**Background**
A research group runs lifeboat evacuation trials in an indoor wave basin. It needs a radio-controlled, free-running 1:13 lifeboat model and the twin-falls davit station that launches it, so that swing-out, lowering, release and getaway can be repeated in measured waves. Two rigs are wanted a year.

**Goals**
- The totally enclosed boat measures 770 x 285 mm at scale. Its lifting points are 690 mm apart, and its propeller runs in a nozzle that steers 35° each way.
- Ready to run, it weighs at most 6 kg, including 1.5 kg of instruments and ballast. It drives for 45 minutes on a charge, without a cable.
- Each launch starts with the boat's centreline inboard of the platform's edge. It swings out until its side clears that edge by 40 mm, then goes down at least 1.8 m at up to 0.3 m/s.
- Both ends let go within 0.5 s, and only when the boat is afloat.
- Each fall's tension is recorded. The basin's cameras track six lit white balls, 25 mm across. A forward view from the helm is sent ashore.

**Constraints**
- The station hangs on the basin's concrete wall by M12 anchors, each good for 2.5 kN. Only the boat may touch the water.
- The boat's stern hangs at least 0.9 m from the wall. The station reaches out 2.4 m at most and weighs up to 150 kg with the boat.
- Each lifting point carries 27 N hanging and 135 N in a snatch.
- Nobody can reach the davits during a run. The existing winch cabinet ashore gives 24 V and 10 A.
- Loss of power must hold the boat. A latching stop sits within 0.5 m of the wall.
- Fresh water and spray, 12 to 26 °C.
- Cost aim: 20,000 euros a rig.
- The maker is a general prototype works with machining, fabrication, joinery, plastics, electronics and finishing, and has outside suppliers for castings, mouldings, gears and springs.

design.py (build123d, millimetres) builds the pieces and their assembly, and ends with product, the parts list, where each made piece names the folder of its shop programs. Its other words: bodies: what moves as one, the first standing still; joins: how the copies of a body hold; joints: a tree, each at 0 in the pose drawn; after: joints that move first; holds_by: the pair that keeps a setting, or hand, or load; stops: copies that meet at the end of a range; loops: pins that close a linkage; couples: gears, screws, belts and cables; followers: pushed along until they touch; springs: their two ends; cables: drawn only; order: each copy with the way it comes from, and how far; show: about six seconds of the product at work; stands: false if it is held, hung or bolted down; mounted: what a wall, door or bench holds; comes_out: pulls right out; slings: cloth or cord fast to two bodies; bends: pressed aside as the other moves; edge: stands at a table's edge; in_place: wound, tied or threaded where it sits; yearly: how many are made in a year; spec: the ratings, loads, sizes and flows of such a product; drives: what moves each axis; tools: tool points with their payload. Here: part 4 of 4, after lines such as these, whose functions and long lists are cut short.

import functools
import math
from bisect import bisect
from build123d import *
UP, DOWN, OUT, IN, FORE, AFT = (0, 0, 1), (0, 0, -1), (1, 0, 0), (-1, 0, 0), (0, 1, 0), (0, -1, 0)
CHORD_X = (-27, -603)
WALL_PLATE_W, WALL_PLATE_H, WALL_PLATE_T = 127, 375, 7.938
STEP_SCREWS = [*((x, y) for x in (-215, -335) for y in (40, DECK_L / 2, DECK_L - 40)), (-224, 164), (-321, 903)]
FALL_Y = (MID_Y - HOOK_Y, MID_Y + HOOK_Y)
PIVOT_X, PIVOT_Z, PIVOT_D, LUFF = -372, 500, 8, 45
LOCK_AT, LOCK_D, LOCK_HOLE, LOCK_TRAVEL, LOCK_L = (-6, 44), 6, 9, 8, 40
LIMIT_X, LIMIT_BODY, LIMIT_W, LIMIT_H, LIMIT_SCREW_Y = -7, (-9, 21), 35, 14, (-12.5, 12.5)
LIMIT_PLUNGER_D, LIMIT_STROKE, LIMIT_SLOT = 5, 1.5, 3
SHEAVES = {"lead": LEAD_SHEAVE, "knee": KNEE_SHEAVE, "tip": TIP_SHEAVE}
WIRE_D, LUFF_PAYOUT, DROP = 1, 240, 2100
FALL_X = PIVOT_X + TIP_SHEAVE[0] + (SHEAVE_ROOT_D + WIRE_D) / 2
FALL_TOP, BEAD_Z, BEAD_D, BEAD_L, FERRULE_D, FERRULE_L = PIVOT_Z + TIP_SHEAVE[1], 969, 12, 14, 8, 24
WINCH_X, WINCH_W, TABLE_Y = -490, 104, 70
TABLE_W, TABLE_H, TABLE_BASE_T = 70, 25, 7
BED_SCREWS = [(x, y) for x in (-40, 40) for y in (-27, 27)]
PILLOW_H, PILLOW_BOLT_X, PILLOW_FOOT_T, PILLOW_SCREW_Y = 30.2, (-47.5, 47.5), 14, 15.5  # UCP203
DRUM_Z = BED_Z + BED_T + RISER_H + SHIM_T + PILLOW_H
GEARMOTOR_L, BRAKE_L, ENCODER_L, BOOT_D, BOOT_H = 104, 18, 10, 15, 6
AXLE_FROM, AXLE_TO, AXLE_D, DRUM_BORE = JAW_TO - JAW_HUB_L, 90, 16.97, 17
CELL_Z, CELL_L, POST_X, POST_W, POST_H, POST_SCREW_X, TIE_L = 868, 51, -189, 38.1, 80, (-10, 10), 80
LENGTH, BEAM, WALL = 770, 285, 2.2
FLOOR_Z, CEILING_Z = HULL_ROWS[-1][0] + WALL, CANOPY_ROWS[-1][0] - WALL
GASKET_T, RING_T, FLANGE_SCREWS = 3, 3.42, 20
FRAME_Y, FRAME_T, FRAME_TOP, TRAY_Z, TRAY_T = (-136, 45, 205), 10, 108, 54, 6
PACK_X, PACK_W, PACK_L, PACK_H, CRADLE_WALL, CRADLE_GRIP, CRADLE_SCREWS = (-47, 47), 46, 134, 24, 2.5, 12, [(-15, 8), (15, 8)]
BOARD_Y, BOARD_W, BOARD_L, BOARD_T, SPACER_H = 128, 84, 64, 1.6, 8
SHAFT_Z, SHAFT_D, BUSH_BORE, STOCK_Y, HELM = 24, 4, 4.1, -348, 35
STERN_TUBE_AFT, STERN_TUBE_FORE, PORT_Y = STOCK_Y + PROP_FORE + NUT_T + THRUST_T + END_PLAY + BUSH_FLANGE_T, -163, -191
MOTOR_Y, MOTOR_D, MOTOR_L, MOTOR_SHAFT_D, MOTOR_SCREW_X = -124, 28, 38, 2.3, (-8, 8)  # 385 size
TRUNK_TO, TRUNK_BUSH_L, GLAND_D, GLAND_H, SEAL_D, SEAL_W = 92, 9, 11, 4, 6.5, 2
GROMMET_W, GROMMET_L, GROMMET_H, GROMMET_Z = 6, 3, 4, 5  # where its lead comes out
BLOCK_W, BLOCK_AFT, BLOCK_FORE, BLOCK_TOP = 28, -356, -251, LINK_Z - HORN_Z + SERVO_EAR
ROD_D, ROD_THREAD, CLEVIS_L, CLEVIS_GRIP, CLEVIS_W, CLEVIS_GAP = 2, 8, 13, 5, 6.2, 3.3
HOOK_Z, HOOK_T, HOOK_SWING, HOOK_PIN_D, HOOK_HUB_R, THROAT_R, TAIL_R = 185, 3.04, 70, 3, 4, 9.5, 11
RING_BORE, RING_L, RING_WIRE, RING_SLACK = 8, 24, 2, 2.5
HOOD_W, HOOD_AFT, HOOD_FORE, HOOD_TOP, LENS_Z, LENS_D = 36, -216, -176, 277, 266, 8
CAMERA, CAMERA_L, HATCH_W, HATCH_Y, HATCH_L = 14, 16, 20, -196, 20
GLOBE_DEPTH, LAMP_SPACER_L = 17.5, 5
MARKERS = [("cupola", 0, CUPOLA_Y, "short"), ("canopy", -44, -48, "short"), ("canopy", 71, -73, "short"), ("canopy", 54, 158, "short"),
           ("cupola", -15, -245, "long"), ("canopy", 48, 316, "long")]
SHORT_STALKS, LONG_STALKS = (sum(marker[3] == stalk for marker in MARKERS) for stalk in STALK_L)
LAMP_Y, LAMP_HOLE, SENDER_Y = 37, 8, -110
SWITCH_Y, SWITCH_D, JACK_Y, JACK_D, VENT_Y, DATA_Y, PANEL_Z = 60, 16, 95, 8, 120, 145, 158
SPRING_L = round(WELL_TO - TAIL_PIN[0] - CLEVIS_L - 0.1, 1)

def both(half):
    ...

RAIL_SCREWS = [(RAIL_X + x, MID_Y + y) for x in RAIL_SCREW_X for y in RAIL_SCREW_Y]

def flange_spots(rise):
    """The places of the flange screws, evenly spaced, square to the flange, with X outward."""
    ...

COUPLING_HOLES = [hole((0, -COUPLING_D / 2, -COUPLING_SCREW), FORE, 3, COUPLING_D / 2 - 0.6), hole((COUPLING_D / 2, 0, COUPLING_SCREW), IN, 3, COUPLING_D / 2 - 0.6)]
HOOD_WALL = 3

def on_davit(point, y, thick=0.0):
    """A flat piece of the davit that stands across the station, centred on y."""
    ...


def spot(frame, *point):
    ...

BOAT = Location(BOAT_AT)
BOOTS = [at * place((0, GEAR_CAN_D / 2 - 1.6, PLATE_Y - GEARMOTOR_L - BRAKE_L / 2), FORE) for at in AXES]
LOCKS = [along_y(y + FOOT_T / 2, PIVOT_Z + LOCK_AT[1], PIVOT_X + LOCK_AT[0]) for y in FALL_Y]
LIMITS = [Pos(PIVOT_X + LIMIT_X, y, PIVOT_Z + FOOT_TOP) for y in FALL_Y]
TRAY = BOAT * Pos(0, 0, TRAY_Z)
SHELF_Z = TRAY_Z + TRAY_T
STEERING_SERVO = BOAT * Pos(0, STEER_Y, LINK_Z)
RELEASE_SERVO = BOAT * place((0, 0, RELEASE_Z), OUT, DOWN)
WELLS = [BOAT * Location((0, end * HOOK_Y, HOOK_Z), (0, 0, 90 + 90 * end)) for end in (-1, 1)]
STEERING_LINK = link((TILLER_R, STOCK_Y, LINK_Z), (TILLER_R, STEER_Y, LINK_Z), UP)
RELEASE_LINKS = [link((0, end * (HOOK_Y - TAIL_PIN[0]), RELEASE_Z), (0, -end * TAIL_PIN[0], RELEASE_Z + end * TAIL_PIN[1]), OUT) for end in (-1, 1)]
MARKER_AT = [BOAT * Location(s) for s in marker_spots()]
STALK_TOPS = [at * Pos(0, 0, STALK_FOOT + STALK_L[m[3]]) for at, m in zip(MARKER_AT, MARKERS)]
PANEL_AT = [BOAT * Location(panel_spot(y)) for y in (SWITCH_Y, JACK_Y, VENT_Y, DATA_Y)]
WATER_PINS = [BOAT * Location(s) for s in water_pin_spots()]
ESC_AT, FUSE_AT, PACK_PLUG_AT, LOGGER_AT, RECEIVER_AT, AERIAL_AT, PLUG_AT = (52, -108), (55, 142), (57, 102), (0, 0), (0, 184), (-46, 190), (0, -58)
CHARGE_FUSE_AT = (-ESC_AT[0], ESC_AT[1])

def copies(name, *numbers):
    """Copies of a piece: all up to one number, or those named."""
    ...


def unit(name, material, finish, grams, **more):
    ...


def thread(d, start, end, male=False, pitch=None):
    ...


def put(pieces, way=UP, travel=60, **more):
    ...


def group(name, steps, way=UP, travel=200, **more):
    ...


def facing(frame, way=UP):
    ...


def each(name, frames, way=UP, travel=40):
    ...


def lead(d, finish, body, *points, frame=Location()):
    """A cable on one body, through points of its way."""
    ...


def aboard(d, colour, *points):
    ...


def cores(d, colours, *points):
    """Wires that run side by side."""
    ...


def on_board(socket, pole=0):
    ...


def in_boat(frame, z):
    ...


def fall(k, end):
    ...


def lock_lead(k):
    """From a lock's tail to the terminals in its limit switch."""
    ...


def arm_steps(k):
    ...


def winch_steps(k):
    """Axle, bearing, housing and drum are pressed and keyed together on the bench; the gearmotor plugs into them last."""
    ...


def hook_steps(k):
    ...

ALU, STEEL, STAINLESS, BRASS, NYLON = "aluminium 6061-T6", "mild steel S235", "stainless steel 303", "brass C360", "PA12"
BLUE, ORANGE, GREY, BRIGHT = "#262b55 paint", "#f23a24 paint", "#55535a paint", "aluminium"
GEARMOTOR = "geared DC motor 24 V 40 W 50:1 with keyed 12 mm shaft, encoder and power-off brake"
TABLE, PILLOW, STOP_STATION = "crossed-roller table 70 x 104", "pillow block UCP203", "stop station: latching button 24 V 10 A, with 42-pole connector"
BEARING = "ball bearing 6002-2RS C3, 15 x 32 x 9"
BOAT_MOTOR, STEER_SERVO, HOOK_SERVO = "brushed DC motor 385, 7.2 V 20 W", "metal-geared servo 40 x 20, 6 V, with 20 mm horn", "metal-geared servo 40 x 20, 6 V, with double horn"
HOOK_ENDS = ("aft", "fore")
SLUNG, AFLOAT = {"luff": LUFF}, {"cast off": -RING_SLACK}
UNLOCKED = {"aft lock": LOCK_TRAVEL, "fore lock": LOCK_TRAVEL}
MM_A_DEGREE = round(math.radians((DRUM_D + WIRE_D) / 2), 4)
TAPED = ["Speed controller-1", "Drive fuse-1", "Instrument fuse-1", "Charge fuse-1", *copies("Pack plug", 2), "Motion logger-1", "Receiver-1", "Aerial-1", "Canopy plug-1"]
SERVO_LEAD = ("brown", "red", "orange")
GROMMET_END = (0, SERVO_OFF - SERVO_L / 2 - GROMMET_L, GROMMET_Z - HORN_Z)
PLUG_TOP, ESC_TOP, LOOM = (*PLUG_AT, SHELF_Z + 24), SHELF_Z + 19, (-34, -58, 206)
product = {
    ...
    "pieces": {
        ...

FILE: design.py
        "Drum key": unit("parallel key DIN 6885 A 5 x 5 x 20", "stainless steel 316", "stainless steel", 3.7),
        "Pillow shim": unit("laminated peel shim 1 mm for UCP203", ALU, BRIGHT, 12),
        "Fall coil": unit("wire rope 1 mm, 7 x 19, wound on the drum", "stainless steel 316", "stainless steel", 17, flexible=True),
        "Table base": unit(TABLE, ALU, "black paint", 230),
        "Table slide": unit(TABLE, ALU, "black paint", 330, threads=[thread(5, (*p, TABLE_H), (*p, TABLE_H - 11)) for p in BED_SCREWS]),
        "Load cell": unit("S-beam load cell 200 N", ALU, "#6a6c70 paint", 140, threads=[thread(6, (0, 0, 0), (15, 0, 0)), thread(6, (CELL_L, 0, 0), (CELL_L - 15, 0, 0))]),
        "Pillow block": unit(PILLOW, "cast iron", "#2c3436 paint", 600),
        "Pillow insert": unit(PILLOW, "bearing steel 100Cr6", "steel", 65, threads=[thread(6, (0, -14, PILLOW_SCREW_Y), (0, -DRUM_BORE / 2, PILLOW_SCREW_Y))]),
        "Gearmotor": unit(GEARMOTOR, "steel", "stainless steel", 1050), "Gearmotor shaft": unit(GEARMOTOR, "steel", "steel", 34),
        "Winch brake": unit(GEARMOTOR, "steel", "stainless steel", 170), "Winch encoder": unit(GEARMOTOR, ALU, BRIGHT, 40), "Lead boot": unit(GEARMOTOR, "PA6", "black plastic", 1),
        "Lead plug": unit("keyed inline plug and socket, 8 poles, 24 V 5 A", "PA6", "black plastic", 20),
        "Gunwale band": unit("EPDM half-oval strip 10 x 2, joined to a ring", "rubber EPDM", "black rubber", 32, flexible=True),
        "Limiter": unit("plain spacer 4.3 x 7 x 2", BRASS, "nickel", 0.4), "Lamp spacer": unit("LED spacer 4 x 5", "PA6", "white plastic", 0.03),
        "Battery": unit("NiMH pack 7.2 V 3.3 Ah, six sub-C cells", "steel", "#7ab030 plastic", 390),
        "Speed controller": unit("reversing speed controller 7.2 V 15 A with stall cut-out and 6 V 3 A regulator", ALU, "blue plastic", 45),
        "Drive fuse": unit("blade fuse 5 A in its holder", "PA6", "black plastic", 12),
        **dict.fromkeys(("Instrument fuse", "Charge fuse"), unit("blade fuse 2 A in its holder", "PA6", "black plastic", 12)),
        "Pack plug": unit("keyed battery plug and socket XT60", "PA6", "yellow plastic", 7),
        "Motion logger": unit("six-axis motion sensor with logger, 5 V 0.3 W", ALU, "#d07020 paint", 60),
        "Receiver": unit("radio receiver 2.4 GHz, 4 channels, 6 V, with failsafe", "ABS", "black plastic", 14),
        "Aerial": unit("sleeve dipole antenna 2.4 GHz, on a foot", BRASS, "black plastic", 6),
        "Canopy plug": unit("keyed plug and socket, 24 poles, 10 A", "PA6", "white plastic", 16),
        "Spacer": unit("hexagon spacer M3 x 8, male and female", BRASS, "brass", 1.6, threads=[thread(3, (0, 0, 0), (0, 0, -6), True), thread(3, (0, 0, SPACER_H), (0, 0, SPACER_H - 5.5))]),
        "Coupling": unit("bellows coupling 2.3 to 4 mm", ALU, "#b03028 paint", 7, threads=[thread(3, h["at"], Vector(h["at"]) + Vector(h["along"]) * 4.5) for h in COUPLING_HOLES]),
        "Motor": unit(BOAT_MOTOR, "steel", "zinc steel", 82, threads=[thread(2.5, (x, 0, 0), (x, 0, -4.5)) for x in MOTOR_SCREW_X]),
        "Motor shaft": unit(BOAT_MOTOR, "steel", "steel", 1.1),
        "Steering servo": unit(STEER_SERVO, "PA6-GF30", "black plastic", 52), "Steering horn": unit(STEER_SERVO, ALU, "#b03028 paint", 4),
        "Release servo": unit(HOOK_SERVO, "PA6-GF30", "black plastic", 52), "Release horn": unit(HOOK_SERVO, ALU, "#b03028 paint", 4),
        "Clevis": unit("clevis M2", STAINLESS, "stainless steel", 2, threads=[thread(2, (0, 0, CLEVIS_L), (0, 0, 7))]),
        "Bellows": unit("pushrod bellows 18 x 52, cuffs for 13 and 2 mm", "rubber CR", "black rubber", 3, flexible=True),
        **{name: unit("cable tie 2.5 mm", "PA6", "black plastic", grams, flexible=True) for name, grams in (("Cuff tie", 0.2), ("Tip tie", 0.1))},
        "Camera": unit("sealed micro camera 7.2 V 0.7 W", "ABS", "black plastic", 6), "Video sender": unit("video transmitter 7.2 V 1 W", ALU, BRIGHT, 14),
        "Roof lamp": unit("sealed LED lamp 8 mm, green, 2 V 15 mA", "PC", "chrome", 3),
        "Main switch": unit("sealed latching push switch 16 mm, two poles, 12 V 10 A", "PA6", "black plastic", 14, threads=[thread(SWITCH_D, (0, 0, 0), (0, 0, -12), True, 1)]),
        "Charging socket": unit("sealed M8 socket with cap, four poles, 3 A", "PA6", "black rubber", 4, threads=[thread(JACK_D, (0, 0, 0), (0, 0, -8), True, 1)]),
        "Data socket": unit("sealed M8 socket with cap, three poles, 3 A", "PA6", "black rubber", 4, threads=[thread(JACK_D, (0, 0, 0), (0, 0, -8), True, 1)]),
        "Vent": unit("watertight membrane vent M8 x 1", "PA6", "black plastic", 1, threads=[thread(JACK_D, (0, 0, 0), (0, 0, -7), True, 1)]),
        "Switch nut": unit("panel nut M16 x 1", BRASS, "nickel", 3, threads=[thread(SWITCH_D, (0, 0, 0), (0, 0, 3), False, 1)]),
        "Socket nut": unit("panel nut M8 x 1", BRASS, "nickel", 1, threads=[thread(JACK_D, (0, 0, 0), (0, 0, 2), False, 1)]),
        "Marker lamp": {"bought": "LED 3", "finish": "clear"}, "Stock seal": {"bought": "ORING 4x1.5"}, "Insert": {"bought": "INSERT M3x6"}, "Link insert": {"bought": "INSERT M2x4"}, "Drain washer": {"bought": "NYLON M5"},
        "Bearing outer ring": unit(BEARING, "bearing steel 100Cr6", "steel", 20), "Bearing inner ring": unit(BEARING, "bearing steel 100Cr6", "steel", 10),
        **{name: {"bought": size, "material": "stainless steel 304", "finish": "stainless steel"} for size, names in {
            "WOOD 5x30": ["Bar screw", "Sole screw"], "WOOD 5x40": ["Rail screw"], "WOOD 5x60": ["Upper end screw"],
            "WOOD 5x80": ["Step screw", "Sill screw", "Lower end screw"], "ISO4017 M8x50": ["Layer bolt"], "ISO4017 M8x100": ["Outer bolt"], "ISO4017 M8x160": ["Inner bolt"], "ISO4017 M10x30": ["Pillow bolt"],
            "ISO7089 M6": ["Pivot washer"], "ISO7089 M8": ["Head washer", "Nut washer"], "ISO7089 M10": ["Pillow washer"], "ISO7040 M5": ["Ballast nut"], "ISO4032 M6": ["Tie nut"],
            "ISO4032 M8": ["Deck nut"], "ISO4035 M4": ["Propeller nut"], "ISO7040 M6": ["Pivot nut"], "ISO10642 M4x16": ["Plate screw"], "ISO10642 M6x16": ["Cell post screw"],
            "ISO10642 M6x20": ["Foot screw", "Riser screw"], "ISO4762 M2.5x5": ["Motor screw"], "ISO4762 M3x5": ["Grease plug"], "ISO4762 M3x8": ["Servo screw"],
            "ISO4762 M3x12": ["Tray screw"], "ISO4762 M4x12": ["Stop box screw"], "ISO4762 M5x12": ["Table screw"], "ISO4762 M5x16": ["Bed screw"], "ISO4762 M5x30": ["Gearmotor screw"],
            "ISO4762 M6x50": ["Cell screw"], "ISO7380 M3x6": ["Board screw"], "ISO7380 M3x8": ["Bracket screw", "Guard screw"], "ISO7380 M3x10": ["Cradle screw"],
            "ISO7380 M4x8": ["Anchor screw"], "ISO4026 M3x4": ["Shaft set screw", "Motor set screw", "Tiller set screw"], "ISO4026 M6x6": ["Pillow set screw"], "ISO4026 M4x5": ["Axle set screw"],
            "ISO10642 M4x20": ["Housing screw"], "ISO4762 M3x20": ["Limit screw"], "ISO7380 M5x6": ["Drain plug"], "ISO4026 M5x6": ["Drum set screw"],
            "ROD M5x40": ["Ballast stud"], "ISO2338 2x6": ["Clevis pin", "Horn pin", "Keeper pin"], "ISO2338 2x16": ["Rope guard"], "ISO2338 3x24": ["Hook pin"], "ISO2338 4x16": ["Sheave pin"], "ISO2338 6x30": ["Back stop"],
        }.items() for name in names},
        **{name: unit(f"flanged button head screw M3 x {length} with locking patch", "stainless steel 304", finish, grams, threads=[thread(3, (0, 0, 0), (0, 0, -length), True)])
           for name, length, finish, grams in (("Flange screw", 10, ORANGE, 0.8), ("Heel screw", 8, "stainless steel", 0.7))},
        "Tie rod": {"bought": f"ROD M6x{TIE_L}", "finish": "blackened steel"},
    },
    "bodies": {
        "station": [],
        "davit": copies("Arm", 2) + copies("Sheave pin", 6) + copies("Rope guard", 4),
        **{f"{end} {body}": [f"{name}-{k}"] for k, end in enumerate(HOOK_ENDS, 1) for body, name in (("lock", "Lock bolt"), ("limit", "Limit plunger"))},
        **{f"{end} {which} sheave": [f"Sheave-{3 * k + i}"] for k, end in enumerate(HOOK_ENDS) for i, which in enumerate(SHEAVES, 1)},
        **{f"{end} drum": [*(f"{name}-{k}" for name in ("Drum", "Drum axle", "Drum key", "Drum set screw", "Bearing inner ring", "Pillow insert", "Pillow set screw", "Gearmotor shaft", "Spider", "Anchor screw", "Fall coil")),
                           *(copy for name in ("Jaw hub", "Key", "Axle set screw") for copy in copies(name, 2 * k - 1, 2 * k))] for k, end in enumerate(HOOK_ENDS, 1)},
        **{f"{end} fall": [f"{name}-{k}" for name in ("Ring", "Ferrule", "Stop bead")] for k, end in enumerate(HOOK_ENDS, 1)},
        "boat": [copy for name, count in {
            "Hull": 1, "Canopy": 1, "Nut ring": 1, "Gasket": 1, "Gunwale band": 1, "Flange screw": FLANGE_SCREWS, "Limiter": FLANGE_SCREWS, "Skeg": 1, "Stern block": 1, "Motor frame": 1, "Middle frame": 1,
            "Fore frame": 1, "Insert": 18, "Water pin": 4, "Keelson": 1, "Ballast": 4, "Ballast stud": 4, "Ballast nut": 4, "Tray": 1, "Tray screw": 6, "Battery": 2, "Cradle": 4,
            "Cradle screw": 8, "Spacer": 4, "Interlock board": 1, "Board screw": 4, "Drain bush": 1, "Drain washer": 1, "Drain plug": 1, "Heel strap": 1, "Heel screw": 2,
            "Stern tube": 1, "Stern bush": 2, "Grease port": 1, "Grease plug": 1, "Motor": 1, "Motor bracket": 1, "Motor screw": 2, "Bracket screw": 2, "Trunk": 1, "Trunk bush": 1,
            "Trunk gland": 1, "Stock seal": 1, "Steering servo": 1, "Servo screw": 8, "Servo hanger": 1, "Release servo": 1, "Hook spring": 2, "Hook well": 2, "Cheek": 4,
            "Keeper pin": 2, "Hook pin": 4, "Bellows": 2, "Cuff tie": 2, "Starboard window": 1, "Port window": 1, "Camera hood": 1, "Camera": 1, "Video sender": 1, "Roof lamp": 1,
            **dict.fromkeys(("Marker socket", "Lamp spacer", "Marker lamp", "Globe"), len(MARKERS)), "Short stalk": SHORT_STALKS, "Long stalk": LONG_STALKS,
            "Main switch": 1, "Switch nut": 1, "Charging socket": 1, "Data socket": 1, "Vent": 1, "Socket nut": 3,
        }.items() for copy in copies(name, count)] + TAPED,
        "propeller": ["Shaft-1", "Propeller-1", "Propeller nut-1", "Collar-1", "Coupling-1", "Motor shaft-1", *copies("Thrust washer", 2), *copies("Shaft set screw", 2), "Motor set screw-1"],
        "nozzle": ["Nozzle-1", "Stock-1", "Pintle-1", "Tiller-1", "Tiller set screw-1"],
        "steering horn": ["Steering horn-1"],
        "pushrod": ["Pushrod-1", *copies("Clevis", 1, 2), *copies("Clevis pin", 1, 2)],
        "release horn": ["Release horn-1", *copies("Horn pin", 2)],
        **{f"{end} hook": [f"Hook-{k}"] for k, end in enumerate(HOOK_ENDS, 1)},
        **{f"{end} rod": [f"Release rod-{k}", f"Slotted link-{k}", f"Link insert-{k}", f"Clevis-{k + 2}", f"Clevis pin-{k + 2}", f"Tip tie-{k}"] for k, end in enumerate(HOOK_ENDS, 1)},
    },
    "joins": [
        # MIG fillet welds
        *([f"Post-{3 * side + k}", chord, "weld"] for side, top in enumerate(("Outer chord-1", "Inner chord-1")) for k in (1, 2, 3) for chord in (top, f"Bottom chord-{side + 1}")),
        *([f"Cross tube-{3 * level + k}", chord, "weld"] for level, chords in enumerate((copies("Bottom chord", 2), ("Outer chord-1", "Inner chord-1"))) for k in (1, 2, 3) for chord in chords),
        *([copy, other, "weld"] for pair, others in ((copies("Brace", 2), ("Outer chord-1", "Post-2")), (("Brace-3", "Long brace-1"), ("Inner chord-1", "Post-5"))) for copy in pair for other in others),
        *([f"Chord sleeve-{k}", f"{side} chord-1", "weld"] for k, side in enumerate(("Outer", "Inner", "Inner"), 1)),
        *([f"Wall plate-{k}", chord, "weld"] for k, side in enumerate(("Outer", "Inner"), 1) for chord in (f"{side} chord-1", f"Bottom chord-{k}")),
        *([copy, "Inner chord-1", "crimp"] for copy in copies("Rivet nut", 2)),
        # Waterproof wood glue; contact cement for pads, pressers and the bellows' cuffs; dowels and bearings pressed; each fall wound on its drum
        ["Deck board-1", "Deck board-2", "glue"], ["Step board-1", "Step board-2", "glue"], ["Step board-2", "Step top-1", "glue"],
        *([f"{a}-{k}", f"{b}-{k}", how] for k in (1, 2) for a, b, how in (
            ("Upright", "End board", "glue"), ("Pad", "Steadying bar", "glue"), ("Presser", "Drum guard", "glue"), ("Back stop", "Foot", "press"),
            ("Bearing outer ring", "Bearing housing", "press"), ("Bearing inner ring", "Drum axle", "press"), ("Fall coil", "Drum", "linked"),
            ("Bellows", "Hook well", "glue"), ("Bellows", "Release rod", "glue"), ("Cuff tie", "Bellows", "tie"), ("Tip tie", "Bellows", "tie"))),
        *([f"{name}-{k + 1}", f"Arm-{k // count + 1}", "press"] for name, count in (("Sheave pin", 3), ("Rope guard", 2)) for k in range(2 * count)),
        # Polyurethane, which seals and lets metal and plastic move; the gasket is self-adhesive; a pin centres each limiter on its hole until it has set
        *(["Hull-1", copy, "glue"] for copy in ("Nut ring-1", "Keelson-1", "Gasket-1", "Drain bush-1", *copies("Limiter", FLANGE_SCREWS))), ["Gunwale band-1", "Nut ring-1", "glue"],
        *([copy, "Canopy-1", "glue"] for copy in ("Main switch-1", "Charging socket-1", "Data socket-1", "Vent-1", "Roof lamp-1")),
        *([f"Hook pin-{k}", f"Hook well-{(k + 1) // 2}", "glue"] for k in range(1, 5)),
        # Epoxy
        *(["Hull-1", copy, "glue"] for copy in ("Skeg-1", "Stern block-1", "Motor frame-1", "Middle frame-1", "Fore frame-1", *copies("Water pin", 4))),
        *([copy, "Keelson-1", "glue"] for copy in copies("Ballast stud", 4)),
        ["Stern tube-1", "Skeg-1", "glue"], ["Trunk-1", "Stern block-1", "glue"], ["Camera-1", "Camera hood-1", "glue"],
        *([copy, "Canopy-1", "glue"] for copy in ("Servo hanger-1", "Starboard window-1", "Port window-1", "Camera hood-1",
                                                  *copies("Hook well", 2), *copies("Marker socket", len(MARKERS)))),
        *([stalk, f"{name}-{k}", "glue"] for k, stalk in enumerate(copies("Short stalk", SHORT_STALKS) + copies("Long stalk", LONG_STALKS), 1) for name in ("Marker socket", "Globe")),
        *([f"{name}-{k}", f"Globe-{k}", "glue"] for k in range(1, len(MARKERS) + 1) for name in ("Lamp spacer", "Marker lamp")),

        # Thread locker
        *([rod, f"Clevis-{k}", "glue"] for k, rod in enumerate(("Pushrod-1", "Pushrod-1", *copies("Release rod", 2)), 1)),
        *([f"Axle set screw-{k}", f"Jaw hub-{k}", "glue"] for k in range(1, 5)),
        *([f"{a}-{k}", f"{b}-{k}", "glue"] for k in (1, 2) for a, b in (("Lock solenoid", "Foot"), ("Drum set screw", "Drum"), ("Release rod", "Link insert"))),
        *([screw, host, "glue"] for screw, host in (("Shaft set screw-1", "Collar-1"), ("Shaft set screw-2", "Coupling-1"), ("Motor set screw-1", "Coupling-1"), ("Tiller set screw-1", "Tiller-1"),
                                                    ("Propeller-1", "Shaft-1"), ("Propeller nut-1", "Shaft-1"), *((copy, "Motor-1") for copy in copies("Motor screw", 2)))),
        # Retaining compound, with activator
        *([copy, "Release horn-1", "glue"] for copy in copies("Horn pin", 2)),
        # Foam tape
        *([copy, "Tray-1", "glue"] for copy in TAPED), ["Video sender-1", "Canopy-1", "glue"],
        # Soft solder; the stock, the pintle and the keeper pins are silver-soldered
        *([copy, "Stern tube-1", "solder"] for copy in ("Grease port-1", *copies("Stern bush", 2))),
        ["Trunk bush-1", "Trunk-1", "solder"], ["Trunk gland-1", "Trunk-1", "solder"], ["Stock-1", "Nozzle-1", "solder"], ["Pintle-1", "Nozzle-1", "solder"],
        *([f"Cheek-{k}", f"Keeper pin-{(k + 1) // 2}", "solder"] for k in range(1, 5)),
        # Knurled inserts, set with heat; each clevis's own pin is squeezed home with parallel pliers, with a feeler in the fork
        *([f"Insert-{k}", host, "press"] for k, host in enumerate(["Motor frame-1"] * 2 + ["Middle frame-1"] * 2 + ["Fore frame-1"] * 2 + ["Motor frame-1"] * 2
                                                                 + ["Stern block-1"] * 4 + ["Servo hanger-1"] * 4 + ["Skeg-1"] * 2, 1)),
        *([f"Link insert-{k}", f"Slotted link-{k}", "press"] for k in (1, 2)),
        *([f"Clevis pin-{k}", f"Clevis-{k}", "press"] for k in range(1, 5)),
    ],
    "joints": [
        *({"name": f"{end} lock", "type": "slide", "on": "station", "moves": f"{end} lock", "at": spot(at, 0, 0, 0), "axis": FORE, "range": [0, LOCK_TRAVEL]} for end, at in zip(HOOK_ENDS, LOCKS)),
        *({"name": f"{end} limit", "type": "slide", "on": "station", "moves": f"{end} limit", "at": spot(at, LIMIT_BODY[1], 0, LIMIT_H / 2), "axis": OUT, "range": [0, LIMIT_STROKE]}
          for end, at in zip(HOOK_ENDS, LIMITS)),
        # Bolts drawn, each arm swings out by gravity as its winch pays out, leaning on its fall's bead: the rope holds 34 N stowed and 61 N at the heel's stop
        {"name": "luff", "type": "hinge", "on": "station", "moves": "davit", "at": [PIVOT_X, FALL_Y[0], PIVOT_Z], "axis": FORE, "range": [0, LUFF], "after": UNLOCKED,
         "holds_by": ["Lock bolt-1", "Arm-1"]},
        *({"name": f"{end} {which} sheave", "type": "hinge", "on": "davit", "moves": f"{end} {which} sheave", "at": spot(on_davit(p, y), 0, 0, 0), "axis": FORE}
          for end, y in zip(HOOK_ENDS, FALL_Y) for which, p in SHEAVES.items()),
        *({"name": f"{end} winch", "type": "hinge", "on": "station", "moves": f"{end} drum", "at": [WINCH_X, y, DRUM_Z], "axis": FORE, "range": [0, round((LUFF_PAYOUT + DROP) / MM_A_DEGREE)],
           "after": SLUNG} for end, y in zip(HOOK_ENDS, FALL_Y)),
        *({"name": f"{end} fall", "type": "cord", "on": "davit", "moves": f"{end} fall", "at": [FALL_X, y, FALL_TOP], "axis": DOWN, "range": [0, LUFF_PAYOUT + DROP + 1]}
          for end, y in zip(HOOK_ENDS, FALL_Y)),
        {"name": "cast off", "type": "slide", "on": "aft fall", "moves": "boat", "at": spot(WELLS[0], 0, 0, THROAT_R), "axis": DOWN, "range": [-RING_SLACK, 130], "comes_out": True,
         "after": {**SLUNG, "release": HOOK_SWING}, "holds_by": "load"},
        {"name": "propeller", "type": "hinge", "on": "boat", "moves": "propeller", "at": spot(BOAT, 0, STERN_TUBE_AFT, SHAFT_Z), "axis": AFT},
        {"name": "nozzle", "type": "hinge", "on": "boat", "moves": "nozzle", "at": spot(BOAT, 0, STOCK_Y, TRUNK_TO), "axis": UP, "range": both(HELM)},
        {"name": "steering horn", "type": "hinge", "on": "boat", "moves": "steering horn", "at": spot(STEERING_SERVO, 0, 0, 0), "axis": UP},
        {"name": "pushrod", "type": "hinge", "on": "nozzle", "moves": "pushrod", "at": spot(STEERING_LINK[0], 0, 0, 0), "axis": UP},
        {"name": "release", "type": "hinge", "on": "boat", "moves": "release horn", "at": spot(RELEASE_SERVO, 0, 0, 0), "axis": IN, "range": [0, HOOK_SWING], "after": AFLOAT},
        *({"name": f"{end} hook", "type": "hinge", "on": "boat", "moves": f"{end} hook", "at": spot(at, 0, 0, 0), "axis": way} for end, at, way in zip(HOOK_ENDS, WELLS, (OUT, IN))),
        *({"name": f"{end} rod", "type": "hinge", "on": "release horn", "moves": f"{end} rod", "at": spot(ends[1], 0, 0, 0), "axis": OUT} for end, ends in zip(HOOK_ENDS, RELEASE_LINKS)),
    ],
    "stops": [{"joint": "luff", "at": at, "between": [f"Arm-{k}", stop]} for k in (1, 2) for at, stop in ((0, f"Back stop-{k}"), (LUFF, "Step top-1"))],
    "followers": [{"joint": f"{end} limit", "between": [f"Limit plunger-{k}", f"Arm-{k}"], "toward": 1} for k, end in enumerate(HOOK_ENDS, 1)],
    "loops": [{"between": ["pushrod", "steering horn"], "at": spot(STEERING_LINK[1], 0, 0, 0), "axis": UP},
              *({"between": [f"{end} rod", f"{end} hook"], "at": spot(ends[0], 0, 0, 0), "axis": OUT} for end, ends in zip(HOOK_ENDS, RELEASE_LINKS))],
    "couples": [{"follows": f"{end} fall", "drive": f"{end} winch", "ratio": MM_A_DEGREE, "drum": f"Drum-{k}"} for k, end in enumerate(HOOK_ENDS, 1)],
    "springs": [{"copy": f"Hook spring-{k}", "from": [f"{end} rod", spot(ends[0], 0, 0, CLEVIS_L)], "to": ["boat", spot(ends[0], 0, 0, CLEVIS_L + SPRING_L)]}
                for k, (end, ends) in enumerate(zip(HOOK_ENDS, RELEASE_LINKS), 1)],
    # Each bellows is tied to its well and to its rod, and folds between them
    "slings": [[f"Bellows-{k}", "boat", f"{end} rod"] for k, end in enumerate(HOOK_ENDS, 1)],
    "bends": [[f"Pad-{k}", "Canopy-1"] for k in (1, 2)],
    "drives": [
        *({"joint": f"{end} winch", "by": [f"Gearmotor-{k}", f"Gearmotor shaft-{k}"], "rated": 3.8, "peak": 8, "speed": 480, "brake": True} for k, end in enumerate(HOOK_ENDS, 1)),
        *({"joint": f"{end} lock", "by": [f"Lock solenoid-{k}", f"Lock bolt-{k}"], "rated": 2, "peak": 2, "speed": 100} for k, end in enumerate(HOOK_ENDS, 1)),
        {"joint": "propeller", "by": ["Motor-1", "Motor shaft-1"], "rated": 0.025, "peak": 0.07, "speed": 30000},
        {"joint": "nozzle", "by": ["Steering servo-1", "Steering horn-1"], "rated": 0.3, "peak": 0.9, "speed": 350},
        {"joint": "release", "by": ["Release servo-1", "Release horn-1"], "rated": 0.3, "peak": 0.9, "speed": 350},
    ],
    "tools": [{"on": "Tray-1", "at": spot(TRAY, 0, 0, TRAY_T), "payload_kg": 1.5}],
    # Station, 24 V 9 A, isolated and fused in the winch cabinet, which holds the two drivers and runs them from one speed command: through the connector
    #   and the stop button to each gearmotor (4 A peak) and its brake (0.3 A), by the 5 mm leads and their plugs; the 3 mm leads carry each encoder's 5 V and pulses to those plugs.
    # Station, 24 V 0.5 A from the cabinet, through the stop button: a 4 mm lead of six cores to each foot, for its limit switch (10 mA) and, on by a 3 mm lead, its lock's coil (0.2 A) and contact.
    #   The locks are worked from the cabinet. Neither winch can lower unless both contacts show their bolts drawn, and the coils stay on until both arms are stowed again.
    #   Hoisting, the winches creep over the last turn. Each limit switch opens half a degree before the back stop, and only that opening zeroes the encoder, from which the lower limit is counted.
    #   Its winch then creeps on, 2.4 of rope and 5 at most, until the load cell shows 10 N more: the arm lies on its back stop, the brake holds it, and the bolt moves without side load.
    # Station, 10 V 60 mA from the cabinet: each load cell, by its own 4 mm lead.
    # Boat, 7.2 V from the starboard pack: its plug, a 5 A fuse, the canopy plug, one pole of the main switch, then the speed controller and the motor
    #   (3 A running; stalled it takes 8 A, which the controller cuts off, or else the fuse).
    # Boat, 7.2 V from the port pack: its plug, a 2 A fuse, the canopy plug, the switch's other pole, then the interlock board, and from it camera and sender (0.25 A).
    #   Each pack is charged at 1 A by its own pair of the socket's poles, the port pack through its 2 A fuse and the starboard pack through the 2 A charge fuse; the vent lets the gas out.
    # Boat, 6 V 3 A from the speed controller: receiver, steering servo, and through the board and the loom the release servo.
    # Boat, 5 V 0.2 A from the board's regulator: its controller, four water pins (returned by the stern tube), motion logger, roof lamp and six markers.
    #   The logger is read through the canopy plug and the data socket, with the boat shut.
    "cables": [
        *(fall(k, end) for k, end in enumerate(HOOK_ENDS)), lock_lead(0), lock_lead(1),
        lead(5, "black rubber", "station", (-500, 34, 899), (-520, 5, 870), (-520, -14, 820), (-520, -14, 786)),
        lead(3, "#5a2820 rubber", "station", spot(BOOTS[0], 0, 0, BOOT_H), (-491, 45, 882), (-496, 25, 855), (-512, -12, 815), (-518, -14, 786)),
        lead(5, "#55565c rubber", "station", (-520, -14, 752), (-518, -14, 640), (-550, -14, 490), (-606, -24, 370), (-603, -70, 324), (-603, -130, 319), (-603, -300, 319), (-603, -520, 319), (-603, -590, 330), (-603, -635, 345)),
        lead(5, "black rubber", "station", (-500, 1138, 899), (-530, 1190, 870), (-560, 1234, 820), (-560, 1234, 786)),
        lead(3, "#5a2820 rubber", "station", spot(BOOTS[1], 0, 0, BOOT_H), (-492, 1129, 882), (-514, 1180, 853), (-552, 1232, 815), (-558, 1234, 786)),
        lead(5, "#55565c rubber", "station", (-560, 1234, 752), (-590, 1234, 500), (-640, 1210, 350), (-640, 900, 300), (-640, 0, 300), (-640, -560, 310), (-625, -635, 345)),
        lead(4, "black rubber", "station", (-655, 311, 894), (-680, 311, 912), (-716, 305, 880), (-690, 300, 720), (-650, 250, 560), (-640, 200, 400), (-638, 40, 330), (-630, -30, 322),
             (-618, -110, 319), (-616, -300, 319), (-616, -520, 319), (-615, -590, 330), (-614, -635, 345)),
        lead(4, "black rubber", "station", (-655, 861, 894), (-680, 861, 912), (-720, 835, 880), (-716, 740, 760), (-680, 560, 590), (-630, 420, 490), (-570, 330, 458), (-500, 255, 455), (-440, 190, 455),
             (-421, 160, 444), (-420, 110, 417), (-420, 30, 416), (-432, -8, 412), (-480, -16, 392), (-570, -50, 332), (-588, -110, 319), (-590, -300, 319), (-590, -520, 319), (-591, -590, 330), (-592, -635, 345)),
        lead(4, "black rubber", "station", spot(LIMITS[0], LIMIT_BODY[0], 0, LIMIT_H / 2), (-406, 240, 565), (-424, 228, 510), (-420, 190, 440), (-413, 140, 417), (-413, 30, 415), (-424, -12, 411),
             (-474, -24, 390), (-562, -56, 331), (-582, -110, 319), (-584, -300, 319), (-584, -520, 319), (-584, -590, 330), (-584, -635, 345)),
        lead(4, "black rubber", "station", spot(LIMITS[1], LIMIT_BODY[0], 0, LIMIT_H / 2), (-406, 930, 565), (-424, 915, 510), (-427.5, 870, 432), (-427.5, 820, 417), (-427.5, 770, 415), (-427.5, 500, 415), (-427.5, 200, 415),
             (-426.5, 30, 415), (-428, -4, 417), (-484, -10, 396), (-576, -44, 334), (-595, -110, 319), (-596, -300, 319), (-596, -520, 319), (-597, -590, 330), (-597, -635, 345)),
        # Power
        *(aboard(2, colour, (side * (PACK_X[1] + x), PACK_L / 2, 74), (side * (PACK_X[1] + x), 76, 73), (side * (56 + x), 85, 66), (side * (57 + x), 90, 64))
          for side in (-1, 1) for colour, x in (("red", 3), ("black", -3))),
        *(aboard(2, "red", (side * 60, 114, 64), (side * 58, 126, 65)) for side in (-1, 1)),
        *(aboard(2, "red", (side * 55, 134, SHELF_Z + 22), (side * 50, 122, 104), (side * 22, 60, 108), (side * 11, -36, 106), (side * 10, -54, PLUG_TOP[2])) for side in (-1, 1)),
        aboard(2, "red", (10, -62, PLUG_TOP[2]), (18, -72, 100), (48, -94, 98), (54, -100, ESC_TOP)),
        aboard(2, "black", (54, 110, SHELF_Z + 8), (50, 100, 94), (44, 60, 98), (44, -74, 96), (46, -96, ESC_TOP)),
        aboard(1.5, "black", (42, -100, ESC_TOP), (36, -94, 94), (12, -76, 96), (5, -64, PLUG_TOP[2])),
        *(aboard(2, colour, (36, y, 67), (24, y, 66), (x, -92, 50), (x * 1.9, -84, 34), (x, MOTOR_Y + MOTOR_L + 4, SHAFT_Z)) for colour, x, y in (("red", -9, -104), ("black", 9, -98))),
        *(aboard(1.5, "red", (x, -64, PLUG_TOP[2]), (x - 8, -76, 98), (-46, y + 4, 96), (CHARGE_FUSE_AT[0], y, SHELF_Z + 22)) for x, y in ((-6, -116), (-11, -100))),
        aboard(1.5, "red", (-5, -52, PLUG_TOP[2]), (-8, -36, 98), (-16, 80, 98), on_board("supply")),
        aboard(1.5, "black", (-54, 110, SHELF_Z + 8), (-48, 108, 86), (-32, 103, 88), on_board("supply")),
        # Signals
        *cores(1.2, SERVO_LEAD, (65, -104, SHELF_Z + 12), (68, -80, 94), (66, 80, 94), (48, 166, 90), (14, 180, 88), (10, 184, SHELF_Z + 14)),
        *cores(1.2, SERVO_LEAD, spot(BOAT.inverse() * STEERING_SERVO, *GROMMET_END), (-16, -304, 62), (-26, -292, 78), (-24, -240, 102),
               (-60, -150, 104), (-68, -60, 96), (-66, 80, 94), (-48, 166, 90), (-14, 180, 88), (-10, 184, SHELF_Z + 14)),
        aboard(1.2, "grey", (-22, AERIAL_AT[1], SHELF_Z + 4), (AERIAL_AT[0] + 7, AERIAL_AT[1], SHELF_Z + 4)),
        *cores(1.2, SERVO_LEAD, (0, 178, SHELF_Z + 14), (0, 172, 86), (0, 160, 86), on_board("receiver")),
        aboard(2, "grey", (0, 20, SHELF_Z + 20), (0, 40, 90), (22, 92, 92), on_board("logger")),
        aboard(2, "grey", (6, -20, SHELF_Z + 20), (6, -34, 92), (5, -46, 94), (5, -53, PLUG_TOP[2])),
        aboard(1.2, "blue", in_boat(WATER_PINS[0], -10), in_boat(WATER_PINS[0], -26), (10, 220, 78), (30, 170, 90), (36, 132, 88), on_board("water", 0)),
        aboard(1.2, "blue", in_boat(WATER_PINS[1], -10), in_boat(WATER_PINS[1], -24), (50, -200, 76), (74, -130, 92), (76, 60, 90), (40, 120, 90), on_board("water", -1)),
        aboard(1.2, "blue", in_boat(WATER_PINS[2], -10), (84, 8, 53), (84, 22, 80), (60, 100, 94), (38, 118, 88), on_board("water", -2)),
        aboard(1.2, "blue", in_boat(WATER_PINS[3], -10), (-84, 8, 53), (-84, 22, 80), (-50, 100, 100), (30, 130, 92), on_board("water", 1)),
        aboard(1.2, "green", (0, PORT_Y - 4, SHAFT_Z + 8), (8, -192, 56), (70, -140, 96), (72, 60, 94), (42, 128, 94), on_board("water", 2)),
        aboard(3.5, "grey", on_board("loom"), (0, 84, 100), (0, -30, 102), (0, -52, PLUG_TOP[2])),
        # The canopy's loom, with its service loop, and its branches; those to the switch and the charging socket have four cores each, that to the data socket three
        aboard(5, "grey", (0, -60, PLUG_TOP[2]), (0, -62, 108), (-50, -100, 130), (-80, -50, 140), (-56, -40, 180), LOOM),
        *cores(1.2, SERVO_LEAD, LOOM, (-40, -40, 192), (-39, -24, 178), spot(BOAT.inverse() * RELEASE_SERVO, *GROMMET_END)),
        aboard(5, "red", LOOM, (-58, 0, 186), (-74, 46, 156), in_boat(PANEL_AT[0], -30)),
        aboard(3.5, "black", LOOM, (-60, 10, 196), (-92, 84, 166), in_boat(PANEL_AT[1], -13)),
        aboard(3, "grey", LOOM, (-56, 20, 200), (-86, 128, 170), in_boat(PANEL_AT[3], -13)),
        *cores(1, ("green", "black"), LOOM, (-40, 10, 214), (-8, LAMP_Y - 4, 208), (0, LAMP_Y, CEILING_Z + WALL - 12)),
        aboard(2, "yellow", LOOM, (-16, -80, 212), (0, SENDER_Y + 19, CEILING_Z - 5)),
        aboard(2, "yellow", (0, SENDER_Y - 19, CEILING_Z - 5), (0, -170, 220), (0, -204, 244), (0, -202, 262), (0, HOOD_FORE - HOOD_WALL - CAMERA_L, LENS_Z)),
        *(core for at, top, way in zip(MARKER_AT, STALK_TOPS, (
            [(-24, -170, 212), (-6, -226, 232)], [(-34, -50, 194)], [(0, -70, 208), (44, -72, 192)], [(-36, 50, 208), (20, 136, 202)],
            [(-28, -170, 210), (-14, -226, 228)], [(-38, 50, 204), (26, 220, 194), (36, 284, 180)]))
          for core in cores(0.9, ("white", "black"), LOOM, *way, in_boat(at, -22), in_boat(at, -8), in_boat(top, LAMP_SPACER_L - 4))),
    ],
    "order": [
        put(copies("Bottom chord", 2)), put(copies("Cross tube", 3)), put(copies("Post", 6)), put([*copies("Brace", 3), "Long brace-1"]), put(["Outer chord-1", "Inner chord-1"]), put(copies("Cross tube", 4, 5, 6)),
        put(copies("Wall plate", 2), AFT), put(copies("Chord sleeve", 3)), put(copies("Rivet nut", 2)), put(["Stop box-1", "Stop button-1"]), put(copies("Stop box screw", 2)),
        *(put(copy) for copy in (*copies("Deck board", 2), *copies("Step board", 2), "Step top-1")), put(copies("Step screw", len(STEP_SCREWS)), UP, 90),
        put(copies("Head washer", 4)), put(["Outer bolt-1", *copies("Inner bolt", 2), "Layer bolt-1"], UP, 170),
        *({"put": [f"{name}-{k}"], "path": [[0, 0, -drop], [aside, 0, 0]]} for name in ("Nut washer", "Deck nut") for k, (drop, aside) in enumerate(((14, 80), (14, -80), (14, -80), (200, 220)), 1)),
        put("Sill-1"), put(copies("Sill screw", 3), UP, 90), put(copies("Upright", 2)), put("End board-1", AFT), put("End board-2", FORE), put("Shelf-1"),
        *(put(copies("Lower end screw", *pair) + copies("Upper end screw", *pair), way, 100) for pair, way in (((1, 2), AFT), ((3, 4), FORE))),
        *group("rail", [put("Rail-1"), put(copies("Foot", 2)), put(copies("Foot screw", 8), DOWN), put(copies("Back stop", 2), AFT)]), put(copies("Rail screw", len(RAIL_SCREWS))),
        *arm_steps(0), *arm_steps(1),
        put(copies("Pivot bolt", 2), AFT), put(copies("Pivot washer", 2), FORE), put(copies("Pivot nut", 2), FORE),
        *(put([f"Lock solenoid-{k}", f"Lock bolt-{k}"], FORE, 30) for k in (1, 2)), *(put([f"Limit switch-{k}", f"Limit plunger-{k}"], IN, 30) for k in (1, 2)), put(copies("Limit screw", 4)),
        put(copies("Steadying bar", 2)), put(copies("Bar screw", 6)), put(copies("Pad", 2), OUT),
        *winch_steps(0), *winch_steps(1), put(copies("Lead plug", 2)),
        *group("boat", [
            # Two screws through the flange centre the nut ring while it is bonded
            put("Hull-1"), put("Nut ring-1", DOWN, 150), *group("skeg", [put("Skeg-1"), put(copies("Insert", 17, 18), DOWN)], DOWN, 60),
            put("Drain bush-1", DOWN), put("Drain washer-1", DOWN), put("Drain plug-1", DOWN),
            {"group": "stern tube", "steps": [put("Stern tube-1"), put("Stern bush-1", AFT), put("Stern bush-2", FORE), put("Grease port-1"), put("Grease plug-1")]},
            {"put": ["@stern tube"], "path": [[0, 156, 0], [0, 0, 150]]},
            *each("Water pin", WATER_PINS, DOWN, 15), put("Keelson-1", UP, 150),
            *group("stern block", [put("Stern block-1"), put(copies("Insert", 9, 10, 11, 12))], UP, 120),
            *group("trunk", [put("Trunk-1"), put("Trunk bush-1", DOWN), put("Trunk gland-1")], UP, 120), put("Stock seal-1"),
            put(["Motor frame-1", "Middle frame-1", "Fore frame-1"], UP, 150), put(copies("Insert", 8)),
            *group("nozzle", [put("Nozzle-1"), put("Stock-1"), put("Pintle-1", DOWN)], DOWN, 100), put("Heel strap-1", DOWN), put(copies("Heel screw", 2), DOWN),
            put("Tiller-1"), put("Tiller set screw-1", FORE, 10),
            {"put": ["Steering servo-1", "Steering horn-1"], "path": [[BLOCK_W / 2 + GROMMET_W, 0, 0], [0, 0, 100]]}, put(copies("Servo screw", 4)),
            *group("pushrod", [put("Pushrod-1"), put("Clevis-1", AFT), put("Clevis-2", FORE)], OUT, 12), put(copies("Clevis pin", 2)),
            *group("motor", [put(["Motor-1", "Motor shaft-1"]), put("Motor bracket-1", AFT), put(copies("Motor screw", 2), AFT), put("Coupling-1", AFT), put("Motor set screw-1", OUT)], UP, 150),
            put(copies("Bracket screw", 2)), put("Thrust washer-2", UP, 130), put("Collar-1", UP, 130),
            *group("shaft", [put("Shaft-1"), put("Propeller nut-1", AFT), put("Propeller-1", AFT), put("Thrust washer-1", FORE, 220)], AFT, 240), put(copies("Shaft set screw", 2)),
            put(copies("Ballast stud", 4)), put(copies("Ballast", 2), UP, 150), put(copies("Ballast", 3, 4), UP, 150), put(copies("Ballast nut", 4)),
            put("Tray-1", UP, 120), put(copies("Tray screw", 6)), put(copies("Battery", 2), UP, 100), put(copies("Cradle", 4), UP, 100), put(copies("Cradle screw", 8)),
            put(copies("Spacer", 4)), put("Interlock board-1", UP, 100), put(copies("Board screw", 4)),
            put(TAPED, UP, 100), put("Gasket-1"), *each("Limiter", [Location(s) for s in flange_spots(0)], UP, 10),
            *group("canopy", [
                put("Canopy-1"), put("Starboard window-1", IN, 15), put("Port window-1", OUT, 15),
                *group("camera", [put("Camera hood-1"), put("Camera-1", AFT)], (0, 0.6, 0.8), 60), put("Video sender-1", DOWN, 120), put("Roof lamp-1"),
                *each("Marker socket", MARKER_AT), *each("Short stalk", MARKER_AT[:SHORT_STALKS]), *each("Long stalk", MARKER_AT[SHORT_STALKS:]),
                *each("Lamp spacer", MARKER_AT), *each("Marker lamp", MARKER_AT), *each("Globe", MARKER_AT),
                put("Main switch-1", facing(PANEL_AT[0])), put("Switch nut-1", facing(PANEL_AT[0], DOWN), 30),
                put("Charging socket-1", facing(PANEL_AT[1])), put("Vent-1", facing(PANEL_AT[2])), put("Data socket-1", facing(PANEL_AT[3])), *each("Socket nut", PANEL_AT[1:], DOWN, 30),
                *group("hanger", [put("Servo hanger-1"), put(copies("Insert", 13, 14, 15, 16), OUT), put(["Release servo-1", "Release horn-1"], DOWN), put(copies("Servo screw", 5, 6, 7, 8), OUT)], DOWN, 130),
                *hook_steps(0), *hook_steps(1)], UP, 120),
            *each("Flange screw", [Location(s) for s in flange_spots(0)], UP, 10), {"put": ["Gunwale band-1"], "in_place": "opened"}], OUT, 400),
        put("Ferrule-1", AFT), put("Ferrule-2", FORE), put(copies("Stop bead", 2), OUT),
    ],
    "show": [{"move": UNLOCKED, "light": True, "seconds": 0.5}, {"move": SLUNG, "seconds": 1.5},
             {"move": {"aft winch": 180, "fore winch": 180, "propeller": 720}, "seconds": 1.5},
             {"move": {**AFLOAT, "propeller": 900}, "seconds": 0.2, "steady": True}, {"move": {"release": HOOK_SWING, "propeller": 1260}, "seconds": 0.4, "steady": True},
             {"move": {"cast off": 70, "nozzle": HELM, "propeller": 2160}, "seconds": 1, "steady": True}, {"move": {"nozzle": -HELM, "propeller": 3600}, "seconds": 1.2, "steady": True}],
    "stands": False,
    "mounted": copies("Wall plate", 2),
    "edge": [1, 0, CHORD_X[0] + WALL_PLATE_W / 2 + 1],
    "spec": {"grams": 128000,  # the boat's 5.4 kg, and an estimate for the station and the gantry
             "loads": [{"on": f"Hook-{k}", "newtons": 135, "way": UP, "at": spot(at, 0, 0, THROAT_R)} for k, at in enumerate(WELLS, 1)]},  # a snatch; 27 N hanging
}
